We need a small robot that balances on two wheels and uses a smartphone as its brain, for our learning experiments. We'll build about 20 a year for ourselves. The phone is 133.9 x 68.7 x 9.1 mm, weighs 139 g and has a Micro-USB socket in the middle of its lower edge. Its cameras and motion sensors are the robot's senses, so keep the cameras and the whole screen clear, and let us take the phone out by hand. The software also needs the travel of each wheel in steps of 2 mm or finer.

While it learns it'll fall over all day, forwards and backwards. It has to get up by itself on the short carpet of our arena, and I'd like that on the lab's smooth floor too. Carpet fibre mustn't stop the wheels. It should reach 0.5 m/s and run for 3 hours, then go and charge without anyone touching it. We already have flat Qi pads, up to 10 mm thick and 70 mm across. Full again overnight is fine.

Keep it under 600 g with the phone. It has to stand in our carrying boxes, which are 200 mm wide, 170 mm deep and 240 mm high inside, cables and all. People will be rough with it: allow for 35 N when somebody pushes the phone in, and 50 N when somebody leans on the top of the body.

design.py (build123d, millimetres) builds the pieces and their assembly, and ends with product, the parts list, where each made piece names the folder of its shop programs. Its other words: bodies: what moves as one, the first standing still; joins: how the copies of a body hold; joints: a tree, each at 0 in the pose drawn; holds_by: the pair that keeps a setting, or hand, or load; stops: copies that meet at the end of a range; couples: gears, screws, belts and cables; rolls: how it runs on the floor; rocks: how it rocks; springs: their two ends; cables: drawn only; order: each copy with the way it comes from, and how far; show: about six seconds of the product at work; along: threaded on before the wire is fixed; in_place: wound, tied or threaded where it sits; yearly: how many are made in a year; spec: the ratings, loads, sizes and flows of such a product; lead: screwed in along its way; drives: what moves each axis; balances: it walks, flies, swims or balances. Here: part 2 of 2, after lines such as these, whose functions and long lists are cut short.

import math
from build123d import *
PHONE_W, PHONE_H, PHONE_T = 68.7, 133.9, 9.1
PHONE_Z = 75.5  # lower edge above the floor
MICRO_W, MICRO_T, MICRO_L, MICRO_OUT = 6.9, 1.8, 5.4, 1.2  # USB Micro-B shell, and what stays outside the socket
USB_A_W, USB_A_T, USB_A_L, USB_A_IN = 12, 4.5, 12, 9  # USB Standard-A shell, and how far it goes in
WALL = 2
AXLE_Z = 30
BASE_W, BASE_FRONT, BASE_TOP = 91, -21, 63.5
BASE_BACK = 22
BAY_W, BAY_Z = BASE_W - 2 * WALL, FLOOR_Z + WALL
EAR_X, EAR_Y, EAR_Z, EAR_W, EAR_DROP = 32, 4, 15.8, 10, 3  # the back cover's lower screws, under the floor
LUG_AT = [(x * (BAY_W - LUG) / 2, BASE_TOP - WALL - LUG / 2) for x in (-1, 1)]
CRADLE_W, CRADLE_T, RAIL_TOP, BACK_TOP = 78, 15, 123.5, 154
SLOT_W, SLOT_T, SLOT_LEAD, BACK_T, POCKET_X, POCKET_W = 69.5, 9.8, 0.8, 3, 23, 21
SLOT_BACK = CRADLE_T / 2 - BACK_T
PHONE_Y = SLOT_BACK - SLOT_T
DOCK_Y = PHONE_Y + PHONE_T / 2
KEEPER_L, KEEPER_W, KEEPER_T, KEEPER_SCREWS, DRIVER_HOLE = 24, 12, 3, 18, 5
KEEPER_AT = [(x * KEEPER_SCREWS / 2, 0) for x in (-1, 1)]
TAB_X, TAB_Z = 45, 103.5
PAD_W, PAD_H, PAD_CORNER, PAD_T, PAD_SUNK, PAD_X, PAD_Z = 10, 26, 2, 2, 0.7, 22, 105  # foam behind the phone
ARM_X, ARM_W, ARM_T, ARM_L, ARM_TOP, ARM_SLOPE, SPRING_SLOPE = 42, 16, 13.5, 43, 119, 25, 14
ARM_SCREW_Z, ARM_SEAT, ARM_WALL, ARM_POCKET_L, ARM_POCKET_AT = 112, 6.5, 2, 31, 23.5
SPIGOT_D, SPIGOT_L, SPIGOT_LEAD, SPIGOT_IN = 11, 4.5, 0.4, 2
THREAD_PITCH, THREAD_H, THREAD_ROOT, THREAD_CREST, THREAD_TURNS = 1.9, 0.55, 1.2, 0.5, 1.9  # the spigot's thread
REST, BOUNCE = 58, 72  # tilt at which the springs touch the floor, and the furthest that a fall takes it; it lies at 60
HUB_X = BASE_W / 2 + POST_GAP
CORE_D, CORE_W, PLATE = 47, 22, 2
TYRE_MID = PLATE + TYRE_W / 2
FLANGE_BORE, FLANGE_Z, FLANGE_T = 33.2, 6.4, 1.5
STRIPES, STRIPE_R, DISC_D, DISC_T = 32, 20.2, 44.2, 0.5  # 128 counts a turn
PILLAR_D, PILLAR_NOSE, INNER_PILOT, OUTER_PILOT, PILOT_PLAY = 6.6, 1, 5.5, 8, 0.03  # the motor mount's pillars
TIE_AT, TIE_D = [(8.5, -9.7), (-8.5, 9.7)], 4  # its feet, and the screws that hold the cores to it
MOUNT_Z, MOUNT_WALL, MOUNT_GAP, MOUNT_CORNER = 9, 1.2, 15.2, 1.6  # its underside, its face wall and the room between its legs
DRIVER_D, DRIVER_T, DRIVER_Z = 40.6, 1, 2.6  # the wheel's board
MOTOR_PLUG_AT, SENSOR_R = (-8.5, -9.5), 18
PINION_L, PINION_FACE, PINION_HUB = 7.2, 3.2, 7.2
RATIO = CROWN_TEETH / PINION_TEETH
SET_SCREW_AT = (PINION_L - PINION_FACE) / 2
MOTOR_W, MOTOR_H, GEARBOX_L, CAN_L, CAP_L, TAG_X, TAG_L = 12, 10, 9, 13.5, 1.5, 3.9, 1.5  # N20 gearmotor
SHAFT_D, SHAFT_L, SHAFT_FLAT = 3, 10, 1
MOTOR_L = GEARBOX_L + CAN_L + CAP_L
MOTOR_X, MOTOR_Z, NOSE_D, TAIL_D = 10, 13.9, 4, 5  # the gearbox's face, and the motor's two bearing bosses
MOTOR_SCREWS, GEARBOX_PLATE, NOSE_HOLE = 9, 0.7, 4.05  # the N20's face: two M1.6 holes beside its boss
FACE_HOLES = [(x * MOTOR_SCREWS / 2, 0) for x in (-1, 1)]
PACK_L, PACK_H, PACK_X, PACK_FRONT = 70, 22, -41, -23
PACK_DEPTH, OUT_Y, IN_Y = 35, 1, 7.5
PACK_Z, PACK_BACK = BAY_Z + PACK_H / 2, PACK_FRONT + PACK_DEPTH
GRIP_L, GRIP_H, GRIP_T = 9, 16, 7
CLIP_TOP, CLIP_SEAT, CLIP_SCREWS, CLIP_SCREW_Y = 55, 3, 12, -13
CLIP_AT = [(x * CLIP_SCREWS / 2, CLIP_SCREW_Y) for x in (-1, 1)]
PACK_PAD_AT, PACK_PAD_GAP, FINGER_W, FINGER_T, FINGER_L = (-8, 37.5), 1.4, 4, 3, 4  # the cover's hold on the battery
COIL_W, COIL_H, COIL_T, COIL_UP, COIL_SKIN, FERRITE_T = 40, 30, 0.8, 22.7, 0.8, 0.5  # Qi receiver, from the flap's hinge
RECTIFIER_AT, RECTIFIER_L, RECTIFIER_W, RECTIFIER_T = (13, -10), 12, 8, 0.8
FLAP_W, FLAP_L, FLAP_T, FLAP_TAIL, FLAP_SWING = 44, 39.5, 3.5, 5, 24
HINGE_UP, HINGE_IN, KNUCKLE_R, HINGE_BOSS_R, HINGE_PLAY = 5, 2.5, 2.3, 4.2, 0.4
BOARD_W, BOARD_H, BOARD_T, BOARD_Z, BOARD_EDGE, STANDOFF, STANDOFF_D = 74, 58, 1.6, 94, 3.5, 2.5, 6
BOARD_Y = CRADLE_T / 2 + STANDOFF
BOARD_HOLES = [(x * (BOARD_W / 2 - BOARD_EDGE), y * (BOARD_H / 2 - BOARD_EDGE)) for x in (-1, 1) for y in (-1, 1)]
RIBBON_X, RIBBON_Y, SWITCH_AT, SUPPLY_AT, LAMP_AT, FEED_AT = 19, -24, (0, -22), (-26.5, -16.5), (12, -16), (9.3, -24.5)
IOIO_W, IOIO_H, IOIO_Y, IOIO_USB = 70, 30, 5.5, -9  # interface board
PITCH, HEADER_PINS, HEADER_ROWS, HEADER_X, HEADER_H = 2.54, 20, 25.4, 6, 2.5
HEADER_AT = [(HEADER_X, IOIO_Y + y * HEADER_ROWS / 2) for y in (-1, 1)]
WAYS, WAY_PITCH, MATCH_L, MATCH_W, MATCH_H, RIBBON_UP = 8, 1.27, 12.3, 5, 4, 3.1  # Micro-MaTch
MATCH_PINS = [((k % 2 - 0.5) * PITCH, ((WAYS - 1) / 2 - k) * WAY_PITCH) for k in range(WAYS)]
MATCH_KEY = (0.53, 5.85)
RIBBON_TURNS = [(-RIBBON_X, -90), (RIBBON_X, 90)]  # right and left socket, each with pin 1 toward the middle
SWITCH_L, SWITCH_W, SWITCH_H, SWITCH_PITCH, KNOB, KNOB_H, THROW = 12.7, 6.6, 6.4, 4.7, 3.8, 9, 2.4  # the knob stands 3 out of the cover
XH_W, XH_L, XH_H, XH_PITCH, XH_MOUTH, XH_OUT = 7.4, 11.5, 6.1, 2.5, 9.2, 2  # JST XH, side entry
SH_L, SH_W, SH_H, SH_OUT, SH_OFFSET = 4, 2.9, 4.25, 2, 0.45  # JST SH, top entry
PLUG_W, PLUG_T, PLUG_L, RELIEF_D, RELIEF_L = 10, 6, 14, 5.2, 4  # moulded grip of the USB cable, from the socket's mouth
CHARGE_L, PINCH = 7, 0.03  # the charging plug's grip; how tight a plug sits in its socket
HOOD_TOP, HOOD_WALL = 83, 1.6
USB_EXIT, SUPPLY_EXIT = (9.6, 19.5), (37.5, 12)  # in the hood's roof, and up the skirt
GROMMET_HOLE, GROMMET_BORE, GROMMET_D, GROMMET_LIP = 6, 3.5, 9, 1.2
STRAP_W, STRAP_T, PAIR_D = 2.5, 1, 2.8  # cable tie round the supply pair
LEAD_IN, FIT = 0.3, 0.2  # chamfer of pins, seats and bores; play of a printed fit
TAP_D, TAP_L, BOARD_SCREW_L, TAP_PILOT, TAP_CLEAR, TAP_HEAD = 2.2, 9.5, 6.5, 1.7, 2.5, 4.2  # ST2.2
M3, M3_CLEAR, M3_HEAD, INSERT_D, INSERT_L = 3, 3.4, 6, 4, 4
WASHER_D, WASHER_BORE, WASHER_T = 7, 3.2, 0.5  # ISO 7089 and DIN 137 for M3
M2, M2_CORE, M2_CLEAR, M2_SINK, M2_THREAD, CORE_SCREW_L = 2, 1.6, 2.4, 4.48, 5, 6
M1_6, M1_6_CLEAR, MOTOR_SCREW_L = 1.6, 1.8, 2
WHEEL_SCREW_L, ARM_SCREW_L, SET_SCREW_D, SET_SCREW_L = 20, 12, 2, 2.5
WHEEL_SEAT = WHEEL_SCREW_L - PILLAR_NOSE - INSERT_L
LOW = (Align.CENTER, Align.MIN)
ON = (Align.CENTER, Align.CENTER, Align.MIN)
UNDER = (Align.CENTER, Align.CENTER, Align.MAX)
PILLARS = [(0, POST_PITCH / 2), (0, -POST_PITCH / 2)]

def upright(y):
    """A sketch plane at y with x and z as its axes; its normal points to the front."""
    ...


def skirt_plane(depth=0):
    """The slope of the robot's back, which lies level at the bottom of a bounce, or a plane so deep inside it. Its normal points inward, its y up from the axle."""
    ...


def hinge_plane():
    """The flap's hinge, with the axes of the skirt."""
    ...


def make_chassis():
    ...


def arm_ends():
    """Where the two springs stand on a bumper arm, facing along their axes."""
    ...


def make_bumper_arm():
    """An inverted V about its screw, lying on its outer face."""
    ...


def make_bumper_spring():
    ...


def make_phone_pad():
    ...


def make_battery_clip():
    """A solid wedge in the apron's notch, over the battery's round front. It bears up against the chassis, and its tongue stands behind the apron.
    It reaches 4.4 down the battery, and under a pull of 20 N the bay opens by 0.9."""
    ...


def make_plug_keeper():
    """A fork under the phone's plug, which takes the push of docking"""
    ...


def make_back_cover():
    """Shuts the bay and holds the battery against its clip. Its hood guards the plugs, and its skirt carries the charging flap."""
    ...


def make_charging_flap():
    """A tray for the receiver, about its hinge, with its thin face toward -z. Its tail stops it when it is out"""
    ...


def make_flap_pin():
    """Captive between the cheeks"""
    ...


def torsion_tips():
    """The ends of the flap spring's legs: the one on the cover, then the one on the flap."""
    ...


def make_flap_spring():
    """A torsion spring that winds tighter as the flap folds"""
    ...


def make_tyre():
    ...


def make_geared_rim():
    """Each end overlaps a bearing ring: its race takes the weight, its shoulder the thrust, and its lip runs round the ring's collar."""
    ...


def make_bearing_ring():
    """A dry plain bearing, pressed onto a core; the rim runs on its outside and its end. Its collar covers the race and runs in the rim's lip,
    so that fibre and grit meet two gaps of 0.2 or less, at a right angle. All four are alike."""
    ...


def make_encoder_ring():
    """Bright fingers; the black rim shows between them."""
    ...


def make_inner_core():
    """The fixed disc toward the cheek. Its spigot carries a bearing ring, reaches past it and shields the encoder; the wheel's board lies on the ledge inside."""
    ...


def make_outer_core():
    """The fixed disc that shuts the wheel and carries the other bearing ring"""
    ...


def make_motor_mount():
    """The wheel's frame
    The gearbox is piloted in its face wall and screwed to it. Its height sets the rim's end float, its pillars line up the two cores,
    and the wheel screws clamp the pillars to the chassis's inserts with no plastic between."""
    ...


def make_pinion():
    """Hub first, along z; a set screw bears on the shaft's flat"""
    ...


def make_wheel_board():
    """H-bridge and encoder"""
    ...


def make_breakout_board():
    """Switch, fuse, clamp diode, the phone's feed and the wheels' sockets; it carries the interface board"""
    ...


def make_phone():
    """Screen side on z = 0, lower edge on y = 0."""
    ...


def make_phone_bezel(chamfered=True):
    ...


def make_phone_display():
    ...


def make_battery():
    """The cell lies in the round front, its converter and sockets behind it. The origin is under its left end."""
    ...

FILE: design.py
def make_battery_plug():
    """The steel shell of a Standard-A plug; plugs point to -z, with the socket's mouth on z = 0."""
    with BuildPart() as shell:
        with Locations((0, 0, -USB_A_IN)):
            Box(USB_A_W + PINCH, USB_A_T, USB_A_L, align=ON)
        with BuildSketch(Plane.XZ.offset(USB_A_T / 2)):
            with Locations((0, (USB_A_L - USB_A_IN) / 2)), GridLocations(3.2, 0, 3, 1):
                Rectangle(2, 1.6)
        extrude(amount=-0.6, mode=Mode.SUBTRACT)
    return shell.part


def make_battery_plug_grip():
    with BuildPart() as grip:
        with Locations((0, 0, USB_A_L - USB_A_IN)):
            Box(GRIP_H, GRIP_T, GRIP_L, align=ON)
        fillet(grip.edges().filter_by(Axis.Y).group_by(Axis.Z)[-1], 6)
        fillet(grip.faces().filter_by(Axis.Y).edges(), 1)
    return grip.part


def make_usb_plug():
    with BuildPart() as plug:
        with BuildSketch(Plane.XY.offset(MICRO_OUT)):
            RectangleRounded(PLUG_W, PLUG_T, 2)
        extrude(amount=PLUG_L - MICRO_OUT)
        with Locations((0, 0, PLUG_L)):
            Cone(RELIEF_D / 2, 2, RELIEF_L, align=ON)
        with Locations((0, 0, MICRO_OUT)):
            Box(MICRO_W, MICRO_T + PINCH, MICRO_L + MICRO_OUT, align=UNDER)
        chamfer(plug.edges().group_by(Axis.Z)[0], LEAD_IN)
    return plug.part


def make_charging_plug():
    with BuildPart() as plug:
        with BuildSketch():
            RectangleRounded(PLUG_W, 4.5, 1.5)
        extrude(amount=CHARGE_L)
        Box(MICRO_W, MICRO_T + PINCH, MICRO_L, align=UNDER)
    return plug.part


def make_charging_coil():
    with BuildPart() as coil:
        with BuildSketch():
            RectangleRounded(COIL_W - 2, COIL_H - 2, 11)
            RectangleRounded(COIL_W - 18, COIL_H - 18, 3, mode=Mode.SUBTRACT)
        extrude(amount=COIL_T)
    return coil.part


def make_charging_receiver():
    """The ferrite sheet behind the coil, with the rectifier module on it."""
    with BuildPart() as receiver:
        with BuildSketch(Plane.XY.offset(COIL_T)):
            RectangleRounded(COIL_W, COIL_H, 2)
        extrude(amount=FERRITE_T)
        with Locations((*RECTIFIER_AT, COIL_T + FERRITE_T)):
            Box(RECTIFIER_L, RECTIFIER_W, RECTIFIER_T, align=ON)
            Box(3.5, 3.5, 2 * RECTIFIER_T, align=ON)
    return receiver.part


def make_grommet():
    """The wall lies between z = 0 and z = WALL."""
    with BuildPart() as grommet:
        with Locations((0, 0, WALL / 2)):
            Cylinder(GROMMET_D / 2, WALL + 2 * GROMMET_LIP)
            fillet(grommet.edges().filter_by(GeomType.CIRCLE), 0.8)
            Cylinder(GROMMET_D, WALL, mode=Mode.SUBTRACT)
            Cylinder(GROMMET_HOLE / 2, WALL)
        Hole(GROMMET_BORE / 2)
    return grommet.part


def make_cable_tie():
    """Drawn tight, with its tail cut off."""
    with BuildPart() as tie:
        with BuildSketch():
            Circle(PAIR_D / 2 + STRAP_T)
            with Locations((0, PAIR_D / 2)):
                Rectangle(4.5, 3.5, align=LOW)
            Circle(PAIR_D / 2, mode=Mode.SUBTRACT)
        extrude(amount=-STRAP_W)
    return tie.part


def make_gearbox():
    """Three brass plates on two pillars, with the idler gears between them; the front face is z = 0."""
    with BuildPart() as gearbox:
        for z in (0, -3.6, GEARBOX_PLATE - GEARBOX_L):
            with BuildSketch(Plane.XY.offset(z)):
                RectangleRounded(MOTOR_W, MOTOR_H, 0.8)
            extrude(amount=-GEARBOX_PLATE)
        with Locations((4.5, 3.5), (-4.5, -3.5)):
            Cylinder(1, GEARBOX_L, align=UNDER)
        for x, y, z in ((-2.8, 2, -4.6), (2.4, -2, -6.4)):
            with Locations((x, y, -3.6)):
                Cylinder(0.9, GEARBOX_L - 3.6, align=UNDER)
            with Locations((x, y, z)):
                Cylinder(2.7, 0.8, align=UNDER)
        Cylinder(NOSE_D / 2, 0.7, align=ON)
        Hole((SHAFT_D + 0.06) / 2, 4.3)
        with Locations(FACE_HOLES):
            Hole(M1_6 / 2, GEARBOX_PLATE)
    return gearbox.part


def make_motor_can():
    """The flat-sided steel can, with the dents that hold its magnets."""
    with BuildPart() as can:
        with BuildSketch(Plane.XY.offset(-GEARBOX_L)):
            Circle(MOTOR_W / 2)
            Rectangle(MOTOR_W, MOTOR_H, mode=Mode.INTERSECT)
        extrude(amount=-CAN_L)
        with Locations((0, 0, -GEARBOX_L - CAN_L / 2)), GridLocations(4, MOTOR_H, 2, 2):
            Box(0.7, 0.6, 5, mode=Mode.SUBTRACT)
    return can.part


def make_motor_cap():
    """The brush cap with the rear bearing and two solder tags."""
    with BuildPart() as cap:
        with BuildSketch(Plane.XY.offset(-GEARBOX_L - CAN_L)):
            Circle(MOTOR_W / 2)
            Rectangle(MOTOR_W, MOTOR_H, mode=Mode.INTERSECT)
        extrude(amount=-CAP_L)
        with Locations((0, 0, -MOTOR_L)):
            Cylinder(TAIL_D / 2, 1, align=UNDER)
            with Locations((-TAG_X, 0), (TAG_X, 0)):
                Box(0.4, 1.5, TAG_L, align=UNDER)
    return cap.part


def make_motor_shaft():
    """The output shaft with its flat, and the last gear of the train."""
    with BuildPart() as shaft:
        with Locations((0, 0, -4.2)):
            Cylinder(SHAFT_D / 2, SHAFT_L + 4.2, align=ON)
        with Locations((0, 0, -1)):
            Cylinder(3.8, 2.5, align=UNDER)
        with Locations((0, SHAFT_FLAT, 2)):
            Box(SHAFT_D, SHAFT_D, SHAFT_L, align=(Align.CENTER, Align.MIN, Align.MIN), mode=Mode.SUBTRACT)
    return shaft.part


def make_interface_board():
    with BuildPart() as board:
        with BuildSketch():
            RectangleRounded(IOIO_W, IOIO_H, 2)
            with Locations([(x, y - IOIO_Y) for x, y in HEADER_AT]), GridLocations(PITCH, 0, HEADER_PINS, 1):
                Circle(0.5, mode=Mode.SUBTRACT)
        extrude(amount=BOARD_T)
    return board.part


def make_interface_chip():
    """A 64-pin controller."""
    with BuildPart() as chip:
        Box(10, 10, 1.2, align=ON)
        chamfer(chip.edges().group_by(Axis.Z)[-1], 0.3)
        with PolarLocations(5.4, 4):
            Box(1.2, 8, 0.4, align=ON)
    return chip.part


def make_interface_regulator():
    """The switching regulator: choke, chip and capacitor."""
    with BuildPart() as regulator:
        Box(7, 7, 4, align=ON)
        chamfer(regulator.edges().filter_by(Axis.Z), 1)
        with Locations((6, 0)):
            Box(5, 4, 1.6, align=ON)
        with Locations((0, -5.5)):
            Box(7, 4, 2.8, align=ON)
    return regulator.part


def make_interface_socket():
    """Micro-AB, mouth on z = 0."""
    with BuildPart() as socket:
        with BuildSketch():
            RectangleRounded(MICRO_W + 0.8, MICRO_T + 0.8, 0.4)
        extrude(amount=-MICRO_L - 0.6)
        Box(MICRO_W, MICRO_T, MICRO_L, align=UNDER, mode=Mode.SUBTRACT)
    return socket.part


def make_pin_header():
    with BuildPart() as header:
        Box(HEADER_PINS * PITCH, PITCH, HEADER_H, align=ON)
        with Locations((0, 0, HEADER_H / 2)), GridLocations(PITCH, 0, HEADER_PINS, 1):
            Box(0.64, 0.64, HEADER_H + 2 * BOARD_T + 2)
    return header.part


def make_ribbon_socket():
    with BuildPart() as socket:
        Box(MATCH_W, MATCH_L, MATCH_H, align=ON)
        with Locations(MATCH_PINS):
            Cylinder(0.25, 2.6, align=UNDER)
        with Locations((0, 0, MATCH_H)):
            Box(3, MATCH_L - 2.6, 3, align=UNDER, mode=Mode.SUBTRACT)
            with Locations(MATCH_KEY):
                Box(1.2, 1.2, 3, align=UNDER, mode=Mode.SUBTRACT)
    return socket.part


def make_ribbon_plug():
    with BuildPart() as plug:
        Box(MATCH_W, MATCH_L, MATCH_H, align=ON)
        chamfer(plug.edges().group_by(Axis.Z)[-1], 0.3)
        Box(3 + PINCH, MATCH_L - 2.6, 3, align=UNDER)
        with Locations(MATCH_KEY):
            Box(1, 0.6, 2.8, align=UNDER)
    return plug.part


def make_motor_socket():
    """Also the socket of the phone's feed."""
    with BuildPart() as socket:
        Box(SH_L, SH_W, SH_H, align=ON)
        with Locations((0, 0.2, SH_H)):
            Box(SH_L - 1, SH_W - 1.2, 3, align=UNDER, mode=Mode.SUBTRACT)
    return socket.part


def make_motor_plug():
    with BuildPart() as plug:
        Box(SH_L, SH_W, SH_OUT, align=ON)
        with Locations((0, 0.2)):
            Box(SH_L - 1, SH_W - 1.2 + PINCH, 3, align=UNDER)
    return plug.part


def make_supply_socket():
    """The origin lies between its pins; the mouth faces -x."""
    with BuildPart() as socket:
        with Locations((XH_L / 2 - XH_MOUTH, 0)):
            Box(XH_L, XH_W, XH_H, align=ON)
        with GridLocations(0, XH_PITCH, 1, 2):
            Cylinder(0.32, 2.6, align=UNDER)
        with Locations((-XH_MOUTH, 0, XH_H / 2)):
            Box(10, XH_W - 1.2, XH_H - 1.4, mode=Mode.SUBTRACT)
            with Locations((0, 0, XH_H / 2)):
                Box(10, 1.4, 2, mode=Mode.SUBTRACT)
    return socket.part


def make_supply_plug():
    with BuildPart() as plug:
        with Locations((-XH_MOUTH, 0, XH_H / 2)):
            with Locations((2.5, 0)):
                Box(5, XH_W - 1.2 + PINCH, XH_H - 1.4)
                Box(5, 1.2, XH_H - 1.4, align=ON)
            with Locations((-XH_OUT / 2, 0)):
                Box(XH_OUT, XH_W, XH_H - 0.4)
        split(bisect_by=Plane.XY.offset(XH_H), keep=Keep.BOTTOM)
    return plug.part


def make_switch():
    with BuildPart() as switch:
        Box(SWITCH_L, SWITCH_W, SWITCH_H, align=ON)
        with GridLocations(SWITCH_PITCH, 0, 3, 1):
            Box(1.3, 0.8, 2.8, align=UNDER)
        with Locations((0, 0, SWITCH_H)):
            Box(KNOB + THROW, KNOB + 0.1, 2, align=UNDER, mode=Mode.SUBTRACT)
    return switch.part


def make_switch_knob():
    with BuildPart() as knob:
        with Locations((THROW / 2, 0, SWITCH_H - 2)):
            Box(KNOB, KNOB, KNOB_H + 2, align=ON)
        chamfer(knob.edges().group_by(Axis.Z)[-1], 0.4)
    return knob.part


def make_tapping_screw(length):
    with BuildPart() as screw:
        Cylinder(TAP_HEAD / 2, 1.8, align=ON)
        fillet(screw.edges().sort_by(Axis.Z)[-1], 0.8)
        Cylinder(TAP_D / 2, length - 1.8, align=UNDER)
        with Locations((0, 0, -length)):
            Cone(0.2, TAP_D / 2, 1.8, align=ON)
        with Locations((0, 0, 1.8)), PolarLocations(0, 2, angular_range=180):
            Box(2.2, 0.5, 1.1, align=UNDER, mode=Mode.SUBTRACT)
    return screw.part


def make_cap_screw(length):
    with BuildPart() as screw:
        Cylinder(5.5 / 2, M3, align=ON)
        fillet(screw.edges().sort_by(Axis.Z)[-1], 0.3)
        Cylinder(M3 / 2, length, align=UNDER)
        chamfer(screw.edges().sort_by(Axis.Z)[0], 0.35)
        with BuildSketch(Plane.XY.offset(M3)):
            RegularPolygon(2.5 / 2, 6, major_radius=False)
        extrude(amount=-1.8, mode=Mode.SUBTRACT)
    return screw.part


def make_core_screw():
    head = (M2_SINK - M2) / 2
    with BuildPart() as screw:
        Cone(M2 / 2, M2_SINK / 2, head, align=UNDER)
        Cylinder(M2 / 2, CORE_SCREW_L, align=UNDER)
        chamfer(screw.edges().sort_by(Axis.Z)[0], 0.2)
        with BuildSketch():
            RegularPolygon(1.3 / 2, 6, major_radius=False)
        extrude(amount=-0.9, mode=Mode.SUBTRACT)
    return screw.part


def make_motor_screw():
    with BuildPart() as screw:
        Cylinder(M1_6, 1.3, align=ON)
        fillet(screw.edges().sort_by(Axis.Z)[-1], 0.6)
        Cylinder(M1_6 / 2, MOTOR_SCREW_L, align=UNDER)
        chamfer(screw.edges().sort_by(Axis.Z)[0], 0.19)
        with Locations((0, 0, 1.3)), PolarLocations(0, 2, angular_range=180):
            Box(1.6, 0.4, 0.8, align=UNDER, mode=Mode.SUBTRACT)
    return screw.part


def make_washer():
    """The plain washer, and the wave washer pressed flat."""
    with BuildPart() as washer:
        Cylinder(WASHER_D / 2, WASHER_T, align=ON)
        Hole(WASHER_BORE / 2)
    return washer.part


def make_set_screw():
    with BuildPart() as screw:
        Cylinder(SET_SCREW_D / 2, SET_SCREW_L, align=UNDER)
        chamfer(screw.edges().sort_by(Axis.Z)[0], 0.35)
        with BuildSketch():
            RegularPolygon(0.45, 6, major_radius=False)
        extrude(amount=-1.2, mode=Mode.SUBTRACT)
    return screw.part


def make_insert():
    with BuildPart() as insert:
        Cylinder(INSERT_D / 2, INSERT_L, align=UNDER)
        Hole(M3 / 2)
    return insert.part


# Places: of each pair the left one comes first

SIDES = (-1, 1)
FLIP = Rot(0, 180, 0)
WHEELS = [Plane((s * HUB_X, 0, AXLE_Z), x_dir=(0, s, 0), z_dir=(s, 0, 0)).location for s in SIDES]
MOTORS = [w * Plane((MOTOR_X, 0, MOTOR_Z), x_dir=(0, 1, 0), z_dir=(1, 0, 0)).location for w in WHEELS]
PINIONS = [m * Pos(0, 0, SHAFT_L - PINION_L) for m in MOTORS]
ARMS = [Plane((s * (ARM_X + ARM_W), 0, ARM_SCREW_Z), x_dir=(0, -s, 0), z_dir=(-s, 0, 0)).location for s in SIDES]
PHONE = Pos(0, PHONE_Y, PHONE_Z) * Rot(90, 0, 0)
BOARD = Plane((0, BOARD_Y, BOARD_Z), x_dir=(-1, 0, 0), z_dir=(0, 1, 0)).location
ON_BOARD = BOARD * Pos(0, 0, BOARD_T)
IOIO = ON_BOARD * Pos(0, IOIO_Y, HEADER_H)
ON_IOIO = IOIO * Pos(0, 0, BOARD_T)
IOIO_PORT = ON_IOIO * Plane((-IOIO_W / 2 - 2.5, IOIO_USB, MICRO_T / 2 + 0.4), x_dir=(0, 1, 0), z_dir=(-1, 0, 0)).location
PHONE_PORT = Pos(0, DOCK_Y, PHONE_Z) * FLIP
KEEPER = Pos(0, DOCK_Y, BASE_TOP - WALL)
PACK_OUT, PACK_IN = (Plane((PACK_X + PACK_L, y, PACK_Z), x_dir=(0, 0, -1), z_dir=(1, 0, 0)).location for y in (OUT_Y, IN_Y))
RIBBON_PORTS = [w * Pos(0, 0, DRIVER_Z) * FLIP for w in WHEELS] + [ON_BOARD * Location((x, RIBBON_Y), turn) for x, turn in reversed(RIBBON_TURNS)]
MOTOR_PORTS = [w * Pos(*MOTOR_PLUG_AT, DRIVER_Z + DRIVER_T) for w in WHEELS]
FEED_PORT = ON_BOARD * Location(FEED_AT, 90)
HINGE = hinge_plane().location
FLAP = HINGE * Rot(-FLAP_SWING, 0, 0)
FLAP_SPRING = HINGE * Plane((0, 0, 0), x_dir=(0, 0, 1), z_dir=(1, 0, 0)).location
RECEIVER = FLAP * Pos(0, COIL_UP, COIL_SKIN - HINGE_IN)
GROMMETS = [Pos(*USB_EXIT, HOOD_TOP - WALL), skirt_plane(WALL).location * Pos(*SUPPLY_EXIT) * FLIP]


def point(place, x, y, z):
    """A point of a placed piece, in the robot's frame."""
    return tuple(round(v, 3) for v in (place * Pos(x, y, z)).position)


def heading(place, x, y, z):
    return [round(v, 3) for v in (place * Pos(x, y, z)).position - place.position]


def cable(d, finish, stations, start="frame"):
    return {"d": d, "finish": finish, "through": [["frame" if k else start, [round(v, 2) for v in p], [round(v, 3) for v in way]] for k, (p, way) in enumerate(stations)]}


def ribbon(side):
    """Eight cores side by side: back from the wheel's plug, up the cheek, and with a quarter twist to the breakout board. The red core is pin 1 at both ends."""
    x, y = HUB_X + DRIVER_Z - MATCH_H - RIBBON_UP, BOARD_Y + BOARD_T + MATCH_H + RIBBON_UP
    stations = [((x, MATCH_W / 2, AXLE_Z), (0, 1, 0), (0, 0, 1)), ((x, 4, AXLE_Z), (0, 1, 0), (0, 0, 1)), ((x, 12.3, 38.3), (0, 0, 1), (0, -1, 0)),
                ((x, 12.3, 41.5), (0, 0, 1), (0, -1, 0)), ((31, 14.5, 51), (-0.88, 0.2, 0.43), (-0.37, -0.86, -0.36)),
                ((RIBBON_X, y, BASE_TOP), (0, 0, 1), (-1, 0, 0)), ((RIBBON_X, y, BOARD_Z + RIBBON_Y - MATCH_W / 2), (0, 0, 1), (-1, 0, 0))]
    sided = lambda v: Vector(side * v[0], v[1], v[2])
    return [cable(1, "#b9b4aa plastic" if k else "red plastic", [(sided(p) + sided(across) * off, sided(way)) for p, way, across in stations])
            for k, (_, off) in enumerate(MATCH_PINS)]


def motor_leads(wheel):
    """From the motor's tags the short way to the board, inside the guard wall. They are plugged in while the wheel is open."""
    tag, (x, y), plug = MOTOR_X - MOTOR_L - TAG_L, MOTOR_PLUG_AT, DRIVER_Z + DRIVER_T + SH_H + SH_OUT
    red = [((tag + 0.6, -TAG_X - 0.2, MOTOR_Z - 0.4), (0, -1, 0)), ((-13.2, -8.1, 13.4), (0.75, -0.65, 0)), ((x - 3.3, y + 0.4, 13.2), (0.9, -0.3, -0.25)), ((x - 0.5, y, plug), (0, 0, -1))]
    black = [((tag, TAG_X, MOTOR_Z), (-0.45, -1, 0)), ((-16.4, 0, 14.2), (0, -1, 0.1)), ((-15.9, -4.2, 14.7), (0.25, -1, 0.1)), ((-13.6, -8.4, 14.9), (0.75, -0.65, 0)),
             ((x - 2.4, y + 0.1, 14.2), (0.9, -0.1, -0.4)), ((x + 0.5, y, plug), (0, 0, -1))]
    return [cable(0.7, finish, [(point(wheel, *p), heading(wheel, *way)) for p, way in lead]) for finish, lead in (("red plastic", red), ("black plastic", black))]


def supply_pair():
    """Red and black, twisted: from the battery's plug through its grommet, round behind the right wheel and into the hood. The loop lets the battery out."""
    start, end = point(PACK_OUT, 0, GRIP_T / 2, USB_A_L - USB_A_IN + 6), point(ON_BOARD * Pos(*SUPPLY_AT), -XH_MOUTH - XH_OUT, 0, XH_H / 2)
    wall, back, out, left = (BASE_W / 2, *end[1:]), (0, 1, 0), heading(GROMMETS[1], 0, 0, 1), (-1, 0, 0)
    inside, outside = point(GROMMETS[1], 0, 0, -GROMMET_LIP), point(GROMMETS[1], 0, 0, WALL)
    way = Wire([Spline(start, inside, tangents=(back, out), tangent_scalars=(1, 1)), Line(inside, outside),
                Spline(outside, (41.5, 29, 38), (50, 31.5, 49), (60, 29.5, 58), (66, 23, 67), (60, 16, 76.5), wall, tangents=(out, left), tangent_scalars=(1, 1)),
                Line(wall, end)])
    steps, pair = 36, []
    for finish, phase in (("red plastic", 0), ("black plastic", 180)):
        stations = []
        for k in range(steps + 1):
            along = way % (k / steps)
            across = Vector(0, 0, 1).cross(along).normalized().rotate(Axis((0, 0, 0), along), phase + 90 + 40 * k)
            stations.append((way @ (k / steps) + across * 0.7, along + along.cross(across) * (0.13 if 0 < k < steps else 0)))
        pair.append(cable(1.3, finish, stations))
    return pair


def usb_cable():
    """From the interface board in a loop over the right bumper, down through the hood, and round through the bay to the phone's dock."""
    start, end = Vector(point(IOIO_PORT, 0, 0, PLUG_L + RELIEF_L)), Vector(point(PHONE_PORT, 0, 0, PLUG_L + RELIEF_L))
    down = Vector(*USB_EXIT, end.Z)
    return cable(3, "black rubber", [(start, (1, 0, 0)), ((74, 16, 88.5), (1, 0, 0)), ((90, 16, 90), (1, 0, 0.15)), ((101, 27, 93.5), (0, 1, 0.25)),
                                     ((90, 38, 96), (-1, 0, 0.05)), ((73, 37.5, 101), (-1, 0, 0.5)), ((55, 36, 108.5), (-1, 0, 0.05)), ((38, 34, 108.5), (-1, -0.25, -0.1)),
                                     ((18, 25, 101), (-0.7, -0.4, -0.6)), ((*USB_EXIT, HOOD_TOP + 2), (0, 0, -1)), (down, (0, 0, -1)),
                                     ((down + end) / 2 - Vector(0, 0, (down - end).length / 2), (end - down).normalized()), (end, (0, 0, 1))])


def phone_feed():
    """The USB cable's power pair: from the phone's plug round through the bay and up into the hood, to its socket on the breakout board."""
    leads = []
    for finish, off in (("red plastic", 0.5), ("black plastic", -0.5)):
        x, y, z = end = point(FEED_PORT, -off, 0, SH_H + SH_OUT)
        start, up = Vector(point(PHONE_PORT, 1.9, off, PLUG_L + RELIEF_L)), Vector(x - 2.4 * off, BASE_BACK - 1, BASE_TOP - 6)
        leads.append(cable(0.9, finish, [(start, (0, 0, -1)), ((start + up) / 2 - Vector(0, 0, 9 + off), (up - start).normalized()), (up, (0, 0, 1)),
                                         ((up.X, up.Y, z - 4), (0, 0, 1)), (end, (0, -1, 0))]))
    return leads


def charging_leads():
    """From the receiver's rectifier through the cover's window, and in a loop over the battery to its input plug: slack for the flap and for lifting the cover off."""
    leads, (x, up) = [], RECTIFIER_AT
    for finish, off in (("red plastic", 0.6), ("black plastic", -0.6)):
        start = point(RECEIVER, x + 4 + off, up, COIL_T + FERRITE_T + RECTIFIER_T)
        leads.append(cable(0.9, finish, [(start, heading(RECEIVER, 0, 0, 1)), ((start[0], 15, 44.3), (0, -1, 0.3)), ((start[0], 2, 47), (0, -1, 0.2)), ((24, off - 6, 48), (1, 0, 0)),
                                         ((32.5 - off, 2, 46), (0, 1, -0.6)), (point(PACK_IN, -PLUG_W / 2, 0, CHARGE_L / 2 - off), (0, 0, -1))], start="flap"))
    return leads


if __name__ == "__main__":
    chassis, arm, spring, pad, clip, cover = make_chassis(), make_bumper_arm(), make_bumper_spring(), make_phone_pad(), make_battery_clip(), make_back_cover()
    tyre, rim, bearing_ring, encoder_ring, pinion = make_tyre(), make_geared_rim(), make_bearing_ring(), make_encoder_ring(), make_pinion()
    inner_core, outer_core, motor_mount, wheel_board = make_inner_core(), make_outer_core(), make_motor_mount(), make_wheel_board()
    gearbox, motor_can, motor_cap, motor_shaft = make_gearbox(), make_motor_can(), make_motor_cap(), make_motor_shaft()
    ribbon_socket, ribbon_plug, motor_socket, motor_plug = make_ribbon_socket(), make_ribbon_plug(), make_motor_socket(), make_motor_plug()
    usb_plug, pin_header, insert, grommet = make_usb_plug(), make_pin_header(), make_insert(), make_grommet()
    tapping_screw, board_screw = make_tapping_screw(TAP_L), make_tapping_screw(BOARD_SCREW_L)
    wheel_screw, arm_screw, set_screw = make_cap_screw(WHEEL_SCREW_L), make_cap_screw(ARM_SCREW_L), make_set_screw()
    core_screw, motor_screw, washer = make_core_screw(), make_motor_screw(), make_washer()
    assembly = Compound(children=[
        Pos(0, 0, 0) * chassis,  # Chassis-1
        *[a * arm for a in ARMS],  # Bumper arm
        *[a * end.location * spring for a in ARMS for end in arm_ends()],  # Bumper spring
        *[Pos(s * PAD_X, SLOT_BACK + PAD_SUNK, PAD_Z) * Rot(90, 0, 0) * pad for s in SIDES],  # Phone pad
        Pos(0, 0, 0) * clip,  # Battery clip-1
        upright(PACK_BACK + PACK_PAD_GAP).location * Location(PACK_PAD_AT, 90) * pad,  # Battery pad-1
        KEEPER * make_plug_keeper(),  # Plug keeper-1
        Pos(0, 0, 0) * cover,  # Back cover-1
        FLAP * make_charging_flap(),  # Charging flap-1
        HINGE * Rot(0, 90, 0) * make_flap_pin(),  # Flap pin-1
        FLAP_SPRING * make_flap_spring(),  # Flap spring-1
        *[w * Pos(0, 0, TYRE_MID) * tyre for w in WHEELS],  # Tyre
        *[w * rim for w in WHEELS],  # Geared rim
        *[w * end * bearing_ring for w in WHEELS for end in (Pos(0, 0, PLATE), Pos(0, 0, CORE_W - PLATE) * FLIP)],  # Bearing ring
        *[w * Pos(0, 0, FLANGE_Z - DISC_T) * encoder_ring for w in WHEELS],  # Encoder ring
        *[w * inner_core for w in WHEELS],  # Inner core
        *[w * outer_core for w in WHEELS],  # Outer core
        *[w * motor_mount for w in WHEELS],  # Motor mount
        *[w * Pos(0, 0, DRIVER_Z) * wheel_board for w in WHEELS],  # Wheel board
        *[p * pinion for p in PINIONS],  # Pinion

        *[p * Pos(0, SHAFT_FLAT + SET_SCREW_L, SET_SCREW_AT) * Rot(-90, 0, 0) * set_screw for p in PINIONS],  # Set screw
        *[m * gearbox for m in MOTORS],  # Gearbox
        *[m * motor_can for m in MOTORS],  # Motor can
        *[m * motor_cap for m in MOTORS],  # Motor cap
        *[m * motor_shaft for m in MOTORS],  # Motor shaft
        *[p * motor_socket for p in MOTOR_PORTS],  # Motor socket
        *[p * Pos(0, 0, SH_H) * motor_plug for p in MOTOR_PORTS],  # Motor plug
        *[p * ribbon_socket for p in RIBBON_PORTS],  # Ribbon socket
        *[p * Pos(0, 0, MATCH_H) * ribbon_plug for p in RIBBON_PORTS],  # Ribbon plug
        BOARD * make_breakout_board(),  # Breakout board-1
        *[ON_BOARD * Pos(*at) * pin_header for at in HEADER_AT],  # Pin header
        ON_BOARD * Pos(*SWITCH_AT) * make_switch(),  # Switch-1
        ON_BOARD * Pos(*SWITCH_AT) * make_switch_knob(),  # Switch knob-1
        ON_BOARD * Pos(*SUPPLY_AT) * make_supply_socket(),  # Supply socket-1
        ON_BOARD * Pos(*SUPPLY_AT) * make_supply_plug(),  # Supply plug-1
        FEED_PORT * motor_socket,  # Feed socket-1
        FEED_PORT * Pos(0, 0, SH_H) * motor_plug,  # Feed plug-1
        IOIO * make_interface_board(),  # Interface board-1
        ON_IOIO * Pos(HEADER_X, 0) * Rot(0, 0, 45) * make_interface_chip(),  # Interface chip-1
        ON_IOIO * Pos(-24, 6) * make_interface_regulator(),  # Interface regulator-1
        IOIO_PORT * make_interface_socket(),  # Interface socket-1
        *[p * usb_plug for p in (PHONE_PORT, IOIO_PORT)],  # USB plug
        PHONE * make_phone(),  # Phone-1
        PHONE * make_phone_bezel(),  # Phone bezel-1
        PHONE * make_phone_display(),  # Phone display-1
        Pos(PACK_X, 0, BAY_Z) * make_battery(),  # Battery-1
        PACK_OUT * make_battery_plug(),  # Battery plug-1
        PACK_OUT * make_battery_plug_grip(),  # Battery plug grip-1
        PACK_IN * make_charging_plug(),  # Charging plug-1
        RECEIVER * make_charging_coil(),  # Charging coil-1
        RECEIVER * make_charging_receiver(),  # Charging receiver-1
        *[place * grommet for place in GROMMETS],  # Grommet
        Plane((BASE_W / 2 - HOOD_WALL - FIT, BOARD_Y + BOARD_T + XH_H / 2, BOARD_Z + SUPPLY_AT[1]), x_dir=(0, 0, -1), z_dir=(1, 0, 0)).location * make_cable_tie(),  # Cable tie-1
        *[w * Pos(*at, -PILLAR_NOSE) * insert for w in WHEELS for at in PILLARS],  # Insert
        *[a * Pos(0, 0, ARM_X + ARM_W - TAB_X) * FLIP * insert for a in ARMS],  # Insert
        *[w * Pos(*at, WHEEL_SEAT) * wheel_screw for w in WHEELS for at in PILLARS],  # Wheel screw
        *[a * Pos(0, 0, ARM_SEAT) * FLIP * washer for a in ARMS],  # Arm washer
        *[a * Pos(0, 0, ARM_SEAT - WASHER_T) * FLIP * washer for a in ARMS],  # Wave washer
        *[a * Pos(0, 0, ARM_SEAT - 2 * WASHER_T) * FLIP * arm_screw for a in ARMS],  # Arm screw
        *[m * Pos(*at, MOUNT_WALL) * motor_screw for m in MOTORS for at in FACE_HOLES],  # Motor screw
        *[w * Pos(*at) * end * core_screw for w in WHEELS for end in (FLIP, Pos(0, 0, CORE_W)) for at in TIE_AT],  # Core screw
        *[Pos(*at, CLIP_TOP - CLIP_SEAT) * FLIP * tapping_screw for at in CLIP_AT],  # Tapping screw
        *[Pos(x, EAR_Y + WALL, EAR_Z) * Rot(-90, 0, 0) * tapping_screw for x in (-EAR_X, EAR_X)],  # Tapping screw
        *[Pos(x, BASE_BACK + WALL, z) * Rot(-90, 0, 0) * tapping_screw for x, z in LUG_AT],  # Tapping screw
        *[KEEPER * Pos(*at, -KEEPER_T) * FLIP * tapping_screw for at in KEEPER_AT],  # Tapping screw
        *[ON_BOARD * Pos(*at) * board_screw for at in BOARD_HOLES],  # Board screw
    ])


def copies(name, *numbers):
    return [f"{name}-{n}" for n in numbers]


def put(names, way=None, travel=30):
    return {"put": names, "from": list(way), "travel": travel} if way else {"put": names}


def wheel_steps(n, name):
    """A wheel unit is built up on its inner core. With the rim on, the encoder's trimmers are set for good; then the drive goes in, and the mesh and the leads lie open until the outer core goes on."""
    wheel, pair = WHEELS[n - 1], (2 * n - 1, 2 * n)
    out, inward, ahead = heading(wheel, 0, 0, 1), heading(wheel, 0, 0, -1), heading(wheel, 1, 0, 0)
    return {"group": name, "steps": [
        put([f"Inner core-{n}"]), put([f"Bearing ring-{pair[0]}"], out),
        {"group": f"{name} board", "steps": [put([f"Wheel board-{n}"]), put([f"Motor socket-{n}"], out, 10), put([f"Ribbon socket-{n}"], inward, 10)]},
        put([f"@{name} board"], out),
        {"group": f"{name} rim", "steps": [put([f"Geared rim-{n}"]), put([f"Encoder ring-{n}"], inward, 15), put([f"Tyre-{n}"], out)]},
        put([f"@{name} rim"], out),
        {"group": f"{name} drive", "steps": [put([f"Motor mount-{n}"]), put([f"Gearbox-{n}", f"Motor can-{n}", f"Motor cap-{n}", f"Motor shaft-{n}"], heading(wheel, -1, 0, 0), 35),
                                             put(copies("Motor screw", *pair), ahead, 15), put([f"Pinion-{n}"], ahead, 15), put([f"Set screw-{n}"], out, 10)]},
        put([f"@{name} drive"], out), put(copies("Core screw", 4 * n - 3, 4 * n - 2), inward, 10), put([f"Motor plug-{n}"], out, 20),
        {"group": f"{name} lid", "steps": [put([f"Outer core-{n}"]), put([f"Bearing ring-{pair[1]}"], inward)]},
        put([f"@{name} lid"], out),
        put(copies("Core screw", 4 * n - 1, 4 * n), out, 10)]}


LEFT, RIGHT, FRONT, REAR, BELOW, ABOVE = (-1, 0, 0), (1, 0, 0), (0, -1, 0), (0, 1, 0), (0, 0, -1), (0, 0, 1)
NAMES = {1: "left", 2: "right"}
GEARMOTOR = "N20 high-power gear motor 30:1, 5 V 1.8 W, 830 rpm, stall 0.047 N m at 1.33 A"
SMARTPHONE = "smartphone 4.7 inch with gyroscope, accelerometer, cameras and its own protected battery"
INTERFACE = "IOIO-OTG USB interface board 5 V 1 W"
RECEIVER_UNIT = "Qi wireless charging receiver 5 V 1 A"

product = {
    "name": "Smartphone balancing robot",
    "yearly": 20,
    "pieces": {
        "Chassis": {"folder": "chassis", "material": "ABS", "finish": "#f3eee0 plastic"},
        "Bumper arm": {"folder": "bumper_arm", "material": "ABS", "finish": "#f3eee0 plastic"},
        "Bumper spring": {"folder": "bumper_spring", "material": "stainless spring steel 301", "finish": "stainless steel"},
        "Phone pad": {"folder": "phone_pad", "material": "foam", "finish": "black foam"},
        "Battery clip": {"folder": "battery_clip", "material": "ABS", "finish": "black plastic"},
        "Battery pad": {"folder": "phone_pad", "material": "foam", "finish": "black foam"},
        "Plug keeper": {"folder": "plug_keeper", "material": "ABS", "finish": "black plastic"},
        "Back cover": {"folder": "back_cover", "material": "ABS", "finish": "black plastic"},
        "Charging flap": {"folder": "charging_flap", "material": "ABS", "finish": "black plastic"},
        "Flap pin": {"folder": "flap_pin", "material": "stainless spring steel 301", "finish": "stainless steel"},
        "Flap spring": {"folder": "flap_spring", "material": "stainless spring steel 301", "finish": "stainless steel"},
        "Tyre": {"folder": "tyre", "material": "rubber NR", "finish": "black rubber"},
        "Geared rim": {"folder": "geared_rim", "material": "PA12", "finish": "black plastic"},
        "Bearing ring": {"folder": "bearing_ring", "material": "PTFE", "finish": "black plastic"},
        "Encoder ring": {"folder": "encoder_ring", "material": "stainless steel 304", "finish": "stainless steel"},
        "Inner core": {"folder": "inner_core", "material": "acetal (POM)", "finish": "#e8541e plastic"},
        "Outer core": {"folder": "outer_core", "material": "acetal (POM)", "finish": "#e8541e plastic"},
        "Motor mount": {"folder": "motor_mount", "material": "aluminium 6061-T6", "finish": "aluminium",
                        "threads": [{"male": False, "d": M2, "pitch": 0.4, "from": [*at, z], "to": [*at, z + way * M2_THREAD]} for at in TIE_AT for z, way in ((PLATE, 1), (CORE_W - PLATE, -1))]},
        "Pinion": {"folder": "pinion", "material": "brass C360", "finish": "brass"},
        "Wheel board": {"folder": "wheel_board", "material": "FR4", "finish": "green plastic"},
        "Breakout board": {"folder": "breakout_board", "material": "FR4", "finish": "green plastic"},
        "Gearbox": {"bought": GEARMOTOR, "material": "brass", "finish": "brass", "grams": 2.8,
                    "threads": [{"male": False, "d": M1_6, "pitch": 0.35, "from": [*at, 0], "to": [*at, -GEARBOX_PLATE]} for at in FACE_HOLES]},
        "Motor can": {"bought": GEARMOTOR, "material": "steel", "finish": "zinc steel", "grams": 5.2},
        "Motor cap": {"bought": GEARMOTOR, "material": "PA6", "finish": "black plastic", "grams": 0.3},
        "Motor shaft": {"bought": GEARMOTOR, "material": "steel", "finish": "steel", "grams": 1.2},
        "Motor socket": {"bought": "JST SH 2-way socket, top entry, 1 A", "material": "PA6", "finish": "#efe8d5 plastic", "grams": 0.05},
        "Motor plug": {"bought": "JST SH 2-way plug, 1 A", "material": "PA6", "finish": "white plastic", "grams": 0.05},
        "Feed socket": {"bought": "JST SH 2-way socket, top entry, 1 A", "material": "PA6", "finish": "#efe8d5 plastic", "grams": 0.05},
        "Feed plug": {"bought": "JST SH 2-way plug, 1 A", "material": "PA6", "finish": "white plastic", "grams": 0.05},
        "Ribbon socket": {"bought": "Micro-MaTch 8-way socket, 1.5 A", "material": "PA6", "finish": "#c0281e plastic", "grams": 0.4},
        "Ribbon plug": {"bought": "Micro-MaTch 8-way ribbon plug, 1.5 A", "material": "PA6", "finish": "#c0281e plastic", "grams": 0.5},
        "Pin header": {"bought": "pin header 1 x 20, 2.54 mm", "material": "PA6", "finish": "black plastic", "grams": 1},
        "Switch": {"bought": "slide switch SPDT 4 A", "material": "steel", "finish": "zinc steel", "grams": 1.5},
        "Switch knob": {"bought": "slide switch SPDT 4 A", "material": "PA6", "finish": "black plastic", "grams": 0.2},
        "Supply socket": {"bought": "JST XH 2-way socket, side entry, 3 A", "material": "PA6", "finish": "#efe8d5 plastic", "grams": 0.4},
        "Supply plug": {"bought": "JST XH 2-way plug, 3 A", "material": "PA6", "finish": "white plastic", "grams": 0.3},
        "Interface board": {"bought": INTERFACE, "material": "FR4", "finish": "#b81d1d plastic", "grams": 7},
        "Interface chip": {"bought": INTERFACE, "material": "bakelite", "finish": "black plastic", "grams": 0.3},
        "Interface regulator": {"bought": INTERFACE, "material": "bakelite", "finish": "dark grey plastic", "grams": 1},
        "Interface socket": {"bought": INTERFACE, "material": "steel", "finish": "chrome", "grams": 0.3},
        "USB plug": {"bought": "moulded Micro-USB plug of a data cable with a separate power pair", "material": "PVC", "finish": "black plastic", "grams": 2},
        "Phone": {"bought": SMARTPHONE, "material": "glass", "finish": "#0c0c10 plastic", "grams": 115},
        "Phone bezel": {"bought": SMARTPHONE, "material": "PC", "finish": "chrome", "grams": 2},
        "Phone display": {"bought": SMARTPHONE, "material": "glass", "finish": "#1a1aa0 plastic", "grams": 22},
        "Battery": {"bought": "USB power pack 5 V 2.4 A, one 18650 lithium cell 2700 mAh with pass-through charger, protection and thermistor", "material": "ABS", "finish": "#1c1b1c plastic", "grams": 64},
        "Battery plug": {"bought": "USB Standard-A angle plug, 2.4 A", "material": "steel", "finish": "chrome", "grams": 1.5},
        "Battery plug grip": {"bought": "USB Standard-A angle plug, 2.4 A", "material": "PVC", "finish": "#a89680 plastic", "grams": 1},
        "Charging plug": {"bought": "Micro-USB angle plug, 1 A", "material": "PVC", "finish": "black plastic", "grams": 0.6},
        "Charging coil": {"bought": RECEIVER_UNIT, "material": "copper", "finish": "copper", "grams": 3},
        "Charging receiver": {"bought": RECEIVER_UNIT, "material": "ferrite", "finish": "dark grey plastic", "grams": 3},
        "Grommet": {"bought": "slit rubber grommet, 3.5 bore, for a 6 hole in a 2 wall", "material": "rubber NBR", "finish": "black rubber", "grams": 0.2},
        "Cable tie": {"bought": "cable tie 2.5 wide", "material": "PA6", "finish": "black plastic", "grams": 0.1},
        "Insert": {"bought": "INSERT M3x4"},
        # 0.3 N m, dry: 500 N through the aluminium pillar onto the brass insert
        "Wheel screw": {"bought": "ISO4762 M3x20"},
        # 0.2 N m, dry: 330 N, or 11 MPa under the washer. The wave washer takes up what the print settles; both are captive on the screw
        "Arm screw": {"bought": "ISO4762 M3x12"},
        "Wave washer": {"bought": "DIN137 M3"},
        "Arm washer": {"bought": "ISO7089 M3"},
        # Both with liquid thread locker, which adds no torque: 0.08 N m in the gearbox, and 0.06 N m, or 14 MPa, on the cores
        "Motor screw": {"bought": "ISO7045 M1.6x2"},
        "Core screw": {"bought": "ISO10642 M2x6"},
        "Set screw": {"bought": "ISO4026 M2x2.5"},
        "Tapping screw": {"bought": "TAPPING 2.2x9.5"},
        "Board screw": {"bought": "TAPPING 2.2x6.5"},
    },
    "bodies": {
        "frame": ["Chassis-1"],
        **{f"{side} wheel": [f"Tyre-{n}", f"Geared rim-{n}", f"Encoder ring-{n}"] for n, side in NAMES.items()},
        **{f"{side} pinion": [f"Motor shaft-{n}", f"Pinion-{n}", f"Set screw-{n}"] for n, side in NAMES.items()},
        "switch": ["Switch knob-1"],
        "flap": ["Charging flap-1", "Charging coil-1", "Charging receiver-1"],
    },
    "joins": [
        *[[f"Bumper spring-{k}", f"Bumper arm-{(k + 1) // 2}", "glue"] for k in (1, 2, 3, 4)],  # screwed on, and locked with epoxy
        *[[f"Bearing ring-{k}", f"{'Inner' if k % 2 else 'Outer'} core-{(k + 1) // 2}", "press"] for k in (1, 2, 3, 4)],
        *[[f"Ribbon plug-{k}", f"Ribbon socket-{k}", "press"] for k in (1, 2, 3, 4)],  # every plug is held by its sprung contacts and pulls out by hand
        *[[f"Insert-{k}", "Chassis-1", "press"] for k in range(1, 7)],  # knurled, and melted in with a hot tip
        *[[f"Set screw-{n}", f"Pinion-{n}", "glue"] for n in NAMES],  # thread locker
        *[[f"Grommet-{k}", "Back cover-1", "snap"] for k in (1, 2)],
        *[join for n in NAMES for join in (
            [f"Tyre-{n}", f"Geared rim-{n}", "press"], [f"Encoder ring-{n}", f"Geared rim-{n}", "glue"],
            [f"Ribbon socket-{n}", f"Wheel board-{n}", "solder"], [f"Motor socket-{n}", f"Wheel board-{n}", "solder"],
            [f"Motor plug-{n}", f"Motor socket-{n}", "press"], [f"Ribbon socket-{n + 2}", "Breakout board-1", "solder"],
            [f"Pin header-{n}", "Breakout board-1", "solder"], [f"Pin header-{n}", "Interface board-1", "solder"],
            [f"Phone pad-{n}", "Chassis-1", "glue"])],
        ["Switch-1", "Breakout board-1", "solder"], ["Supply socket-1", "Breakout board-1", "solder"], ["Supply plug-1", "Supply socket-1", "press"],
        ["USB plug-1", "Phone-1", "press"], ["USB plug-2", "Interface socket-1", "press"],
        ["Battery plug-1", "Battery-1", "press"], ["Charging plug-1", "Battery-1", "press"],
        ["Feed socket-1", "Breakout board-1", "solder"], ["Feed plug-1", "Feed socket-1", "press"], ["Battery pad-1", "Back cover-1", "glue"],
        ["Charging coil-1", "Charging flap-1", "glue"], ["Charging receiver-1", "Charging coil-1", "glue"],
        *[[f"Interface {part}-1", "Interface board-1", "solder"] for part in ("chip", "regulator", "socket")],
        *[[f"Phone {part}-1", "Phone-1", "glue"] for part in ("display", "bezel")],
    ],
    "joints": [
        *[{"name": f"{side} wheel", "type": "hinge", "on": "frame", "moves": f"{side} wheel", "at": point(WHEELS[n - 1], 0, 0, TYRE_MID), "axis": [1, 0, 0]} for n, side in NAMES.items()],
        *[{"name": f"{side} pinion", "type": "hinge", "on": "frame", "moves": f"{side} pinion", "at": point(MOTORS[n - 1], 0, 0, 0), "axis": [0, 1, 0]} for n, side in NAMES.items()],
        {"name": "power", "type": "slide", "on": "frame", "moves": "switch", "at": point(ON_BOARD, *SWITCH_AT, SWITCH_H), "axis": [1, 0, 0], "range": [0, THROW],
         "holds_by": ["Switch knob-1", "Switch-1"]},
        {"name": "flap", "type": "hinge", "on": "frame", "moves": "flap", "at": point(HINGE, 0, 0, 0), "axis": [1, 0, 0], "range": [0, FLAP_SWING]},
    ],
    "stops": [{"joint": "flap", "at": at, "between": ["Charging flap-1", "Back cover-1"]} for at in (0, FLAP_SWING)],
    "springs": [{"copy": "Flap spring-1", **{end: [body, point(FLAP_SPRING, *tip)] for end, body, tip in zip(("from", "to"), ("frame", "flap"), torsion_tips())}}],
    "couples": [{"follows": f"{side} pinion", "drive": f"{side} wheel", "ratio": RATIO, "between": [f"Pinion-{n}", f"Geared rim-{n}"]} for n, side in NAMES.items()],
    # At the wheel: the bridge's 1 A gives 0.035 N m x 4 x 0.96, less 0.027 N m in the plain bearings; 0.3 A for good; 200 rpm free
    "drives": [{"joint": f"{side} wheel", "by": [f"Gearbox-{n}", f"Motor shaft-{n}"], "rated": 0.025, "peak": 0.107, "speed": 1200} for n, side in NAMES.items()],
    "balances": True,
    "rolls": {"along": [0, -1, 0], "wheels": [[f"{side} wheel", f"Tyre-{n}"] for n, side in NAMES.items()]},
    "rocks": {"axis": [1, 0, 0], "centre": [0, 0, AXLE_Z], "range": [-REST, REST]},
    # Rails
    #   Charge, 5 V 1 A: Qi receiver, thin pair, battery's Micro-USB input. The robot backs over a flat pad and lies down on its rear
    #     springs, or is laid there; that needs no power. Only the flap touches the pad, with the coil's middle 2 to 3 above it.
    #     The tyres keep their load, and it drives off before it rises; the pad passes between the springs.
    #   Main, 5 V 2.4 A: battery, twisted pair, breakout board (2 A resettable fuse, switch); 2.3 A with both bridges at their limit.
    #     A clamp diode holds it under 7.5 V when the wheels are pushed.
    #   Phone, 5 V: from the fuse, ahead of the switch, through a TPS2553 limiter and the USB cable's power pair; the interface board's plug
    #     carries only data and ground. The limit is 0.5 A, and 0.12 A while either wheel is out of standby. A run of 3 h takes 4.2 Wh
    #     from the phone's cell; 2.5 h on the pad put that back, and the battery is full too after 4 h, or 5.5 h with the switch on.
    #   Logic, 3.3 V 45 mA: a 16 V regulator on each wheel board. The interface board has its own regulators, the phone its own cell.
    # Loads and signals
    #   Each motor: DRV8411 bridge on its wheel board, which chops at 1 A, by two leads and a JST SH plug. It brakes by shorting.
    #     A resettable fuse of 0.35 A in one lead bears a rise, and trips within seconds on a jammed wheel.
    #   Each encoder: two reflective sensors at 20 mA, each with a trimmer as its load, and a Schmitt trigger on the wheel board,
    #     by the ribbon to two inputs of the interface board.
    #   Each ribbon: 5 V, ground, IN1 and IN2 (pulsed), fault, standby, A, B. Standby is pulled low, so the wheels stop when the link drops.
    #   Gyroscope, accelerometer and cameras: in the phone, which commands the interface board by the USB cable.
    #   Stop: the slide switch cuts the wheels and the interface board.
    "cables": [usb_cable(), *phone_feed(), *supply_pair(), *charging_leads(), *ribbon(-1), *ribbon(1), *motor_leads(WHEELS[0]), *motor_leads(WHEELS[1])],
    "order": [
        put(["Chassis-1"]),
        put(copies("Insert", 1, 2, 5), LEFT, 10), put(copies("Insert", 3, 4, 6), RIGHT, 10),
        put(copies("Phone pad", 1, 2), FRONT, 20),
        wheel_steps(1, "left unit"), put(["@left unit"], LEFT), put(copies("Wheel screw", 1, 2), LEFT),
        wheel_steps(2, "right unit"), put(["@right unit"], RIGHT), put(copies("Wheel screw", 3, 4), RIGHT),
        {"put": ["Ribbon plug-1"], "path": [[15, 0, 0], [0, 40, 0]]}, {"put": ["Ribbon plug-2"], "path": [[-15, 0, 0], [0, 40, 0]]},
        {"group": "boards", "steps": [
            put(["Breakout board-1"]), put([*copies("Ribbon socket", 3, 4), "Supply socket-1", "Feed socket-1", *copies("Pin header", 1, 2)], REAR, 15),
            put(["Switch-1", "Switch knob-1"], REAR, 15),
            put(["Interface board-1", "Interface chip-1", "Interface regulator-1", "Interface socket-1"], REAR, 15)]},
        put(["@boards"], REAR), put(copies("Board screw", 1, 2, 3, 4), REAR, 20),
        put([*copies("Ribbon plug", 3, 4), "Feed plug-1"], REAR, 20), put(["Supply plug-1", "USB plug-2"], RIGHT), {"put": ["Cable tie-1"], "in_place": "tied"},
        {"put": ["USB plug-1"], "path": [[0, 0, -21], [0, 40, 0]]},
        {"put": ["Plug keeper-1"], "path": [[0, 0, -6], [0, 40, 0]]}, put(copies("Tapping screw", 7, 8), BELOW, 55),
        {"put": ["Battery clip-1"], "path": [[0, 0, -2], [0, -20, 0]]}, put(copies("Tapping screw", 1, 2), BELOW, 50),
        {"group": "battery", "steps": [put(["Battery-1"]), put(["Battery plug-1", "Battery plug grip-1"], RIGHT, 15), put(["Charging plug-1"], RIGHT, 15)]},
        put(["@battery"], REAR, 50),
        {"group": "cover", "steps": [
            put(["Back cover-1"]), put(["Battery pad-1"], FRONT, 20), put(["Grommet-1"], ABOVE, 10), put(["Grommet-2"], heading(HINGE, 0, 0, -1), 10),
            put(["Flap spring-1"], heading(HINGE, 0, 0, -1), 10),
            {"group": "tray", "steps": [put(["Charging flap-1"]), put(["Charging coil-1", "Charging receiver-1"], heading(RECEIVER, 0, 0, 1), 10)]},
            put(["@tray"], heading(HINGE, 0, 0, -1), 15), put(["Flap pin-1"], LEFT, 90)]},
        put(["@cover"], REAR), put(copies("Tapping screw", 3, 4, 5, 6), REAR, 25),
        put(["Phone-1", "Phone bezel-1", "Phone display-1"], ABOVE, 85),
        *[step for n, way in ((1, LEFT), (2, RIGHT)) for step in (
            {"group": f"{NAMES[n]} bumper", "steps": [put([f"Bumper arm-{n}"]), *[
                {**put([f"Bumper spring-{2 * n - 1 + k}"], heading(ARMS[n - 1], *end.z_dir), SPIGOT_L + 1), "lead": THREAD_PITCH, "at": point(ARMS[n - 1], *end.origin)}
                for k, end in enumerate(arm_ends())]]},
            put([f"@{NAMES[n]} bumper"], way),
            {"group": f"{NAMES[n]} arm screw", "steps": [put([f"Arm screw-{n}"]), *[put([f"{washer}-{n}"], heading(ARMS[n - 1], 0, 0, 1), 15) for washer in ("Wave washer", "Arm washer")]]},
            put([f"@{NAMES[n]} arm screw"], way, 20))],
    ],
    "show": [
        {"move": {"rock": -REST}, "seconds": 0.7}, {"move": {"rock": -46}, "seconds": 0.25}, {"move": {"rock": -REST}, "seconds": 0.25},
        {"move": {"rock": -32}, "seconds": 0.35}, {"move": {"rock": -REST}, "seconds": 0.35}, {"move": {"rock": 10}, "seconds": 0.7},
        {"move": {"rock": 4, "roll": 190}, "seconds": 1.5}, {"move": {"rock": -4, "roll": 0}, "seconds": 1.5}, {"move": {"rock": 0}, "seconds": 0.4},
    ],
    "spec": {"grams": 460, "size": [None, None, PHONE_Z + PHONE_H], "volts": 5, "watts": 11.5, "run_hours": 3,
             # A drop that shuts the springs, a stalled wheel, the battery in a fall either way, the push of docking, a finger on the flap, and a hand that leans on the cradle
             "loads": [*[{"on": f"Bumper arm-{n}", "newtons": 30, "way": heading(ARMS[n - 1], *-end.z_dir), "at": point(ARMS[n - 1], *end.origin)}
                         for n, end in zip(NAMES, arm_ends())],
                       *[{"joint": f"{side} wheel", "newton_metres": 0.11} for side in NAMES.values()],
                       *[{"on": "Battery-1", "newtons": 20, "way": list(way)} for way in (FRONT, REAR)], {"on": "Plug keeper-1", "newtons": 35, "way": list(BELOW)},
                       {"joint": "flap", "newtons": 5},
                       {"on": "Chassis-1", "newtons": 50, "way": [0, 0, -1], "at": [0, CRADLE_T / 2 - BACK_T / 2, BACK_TOP]}]},
}
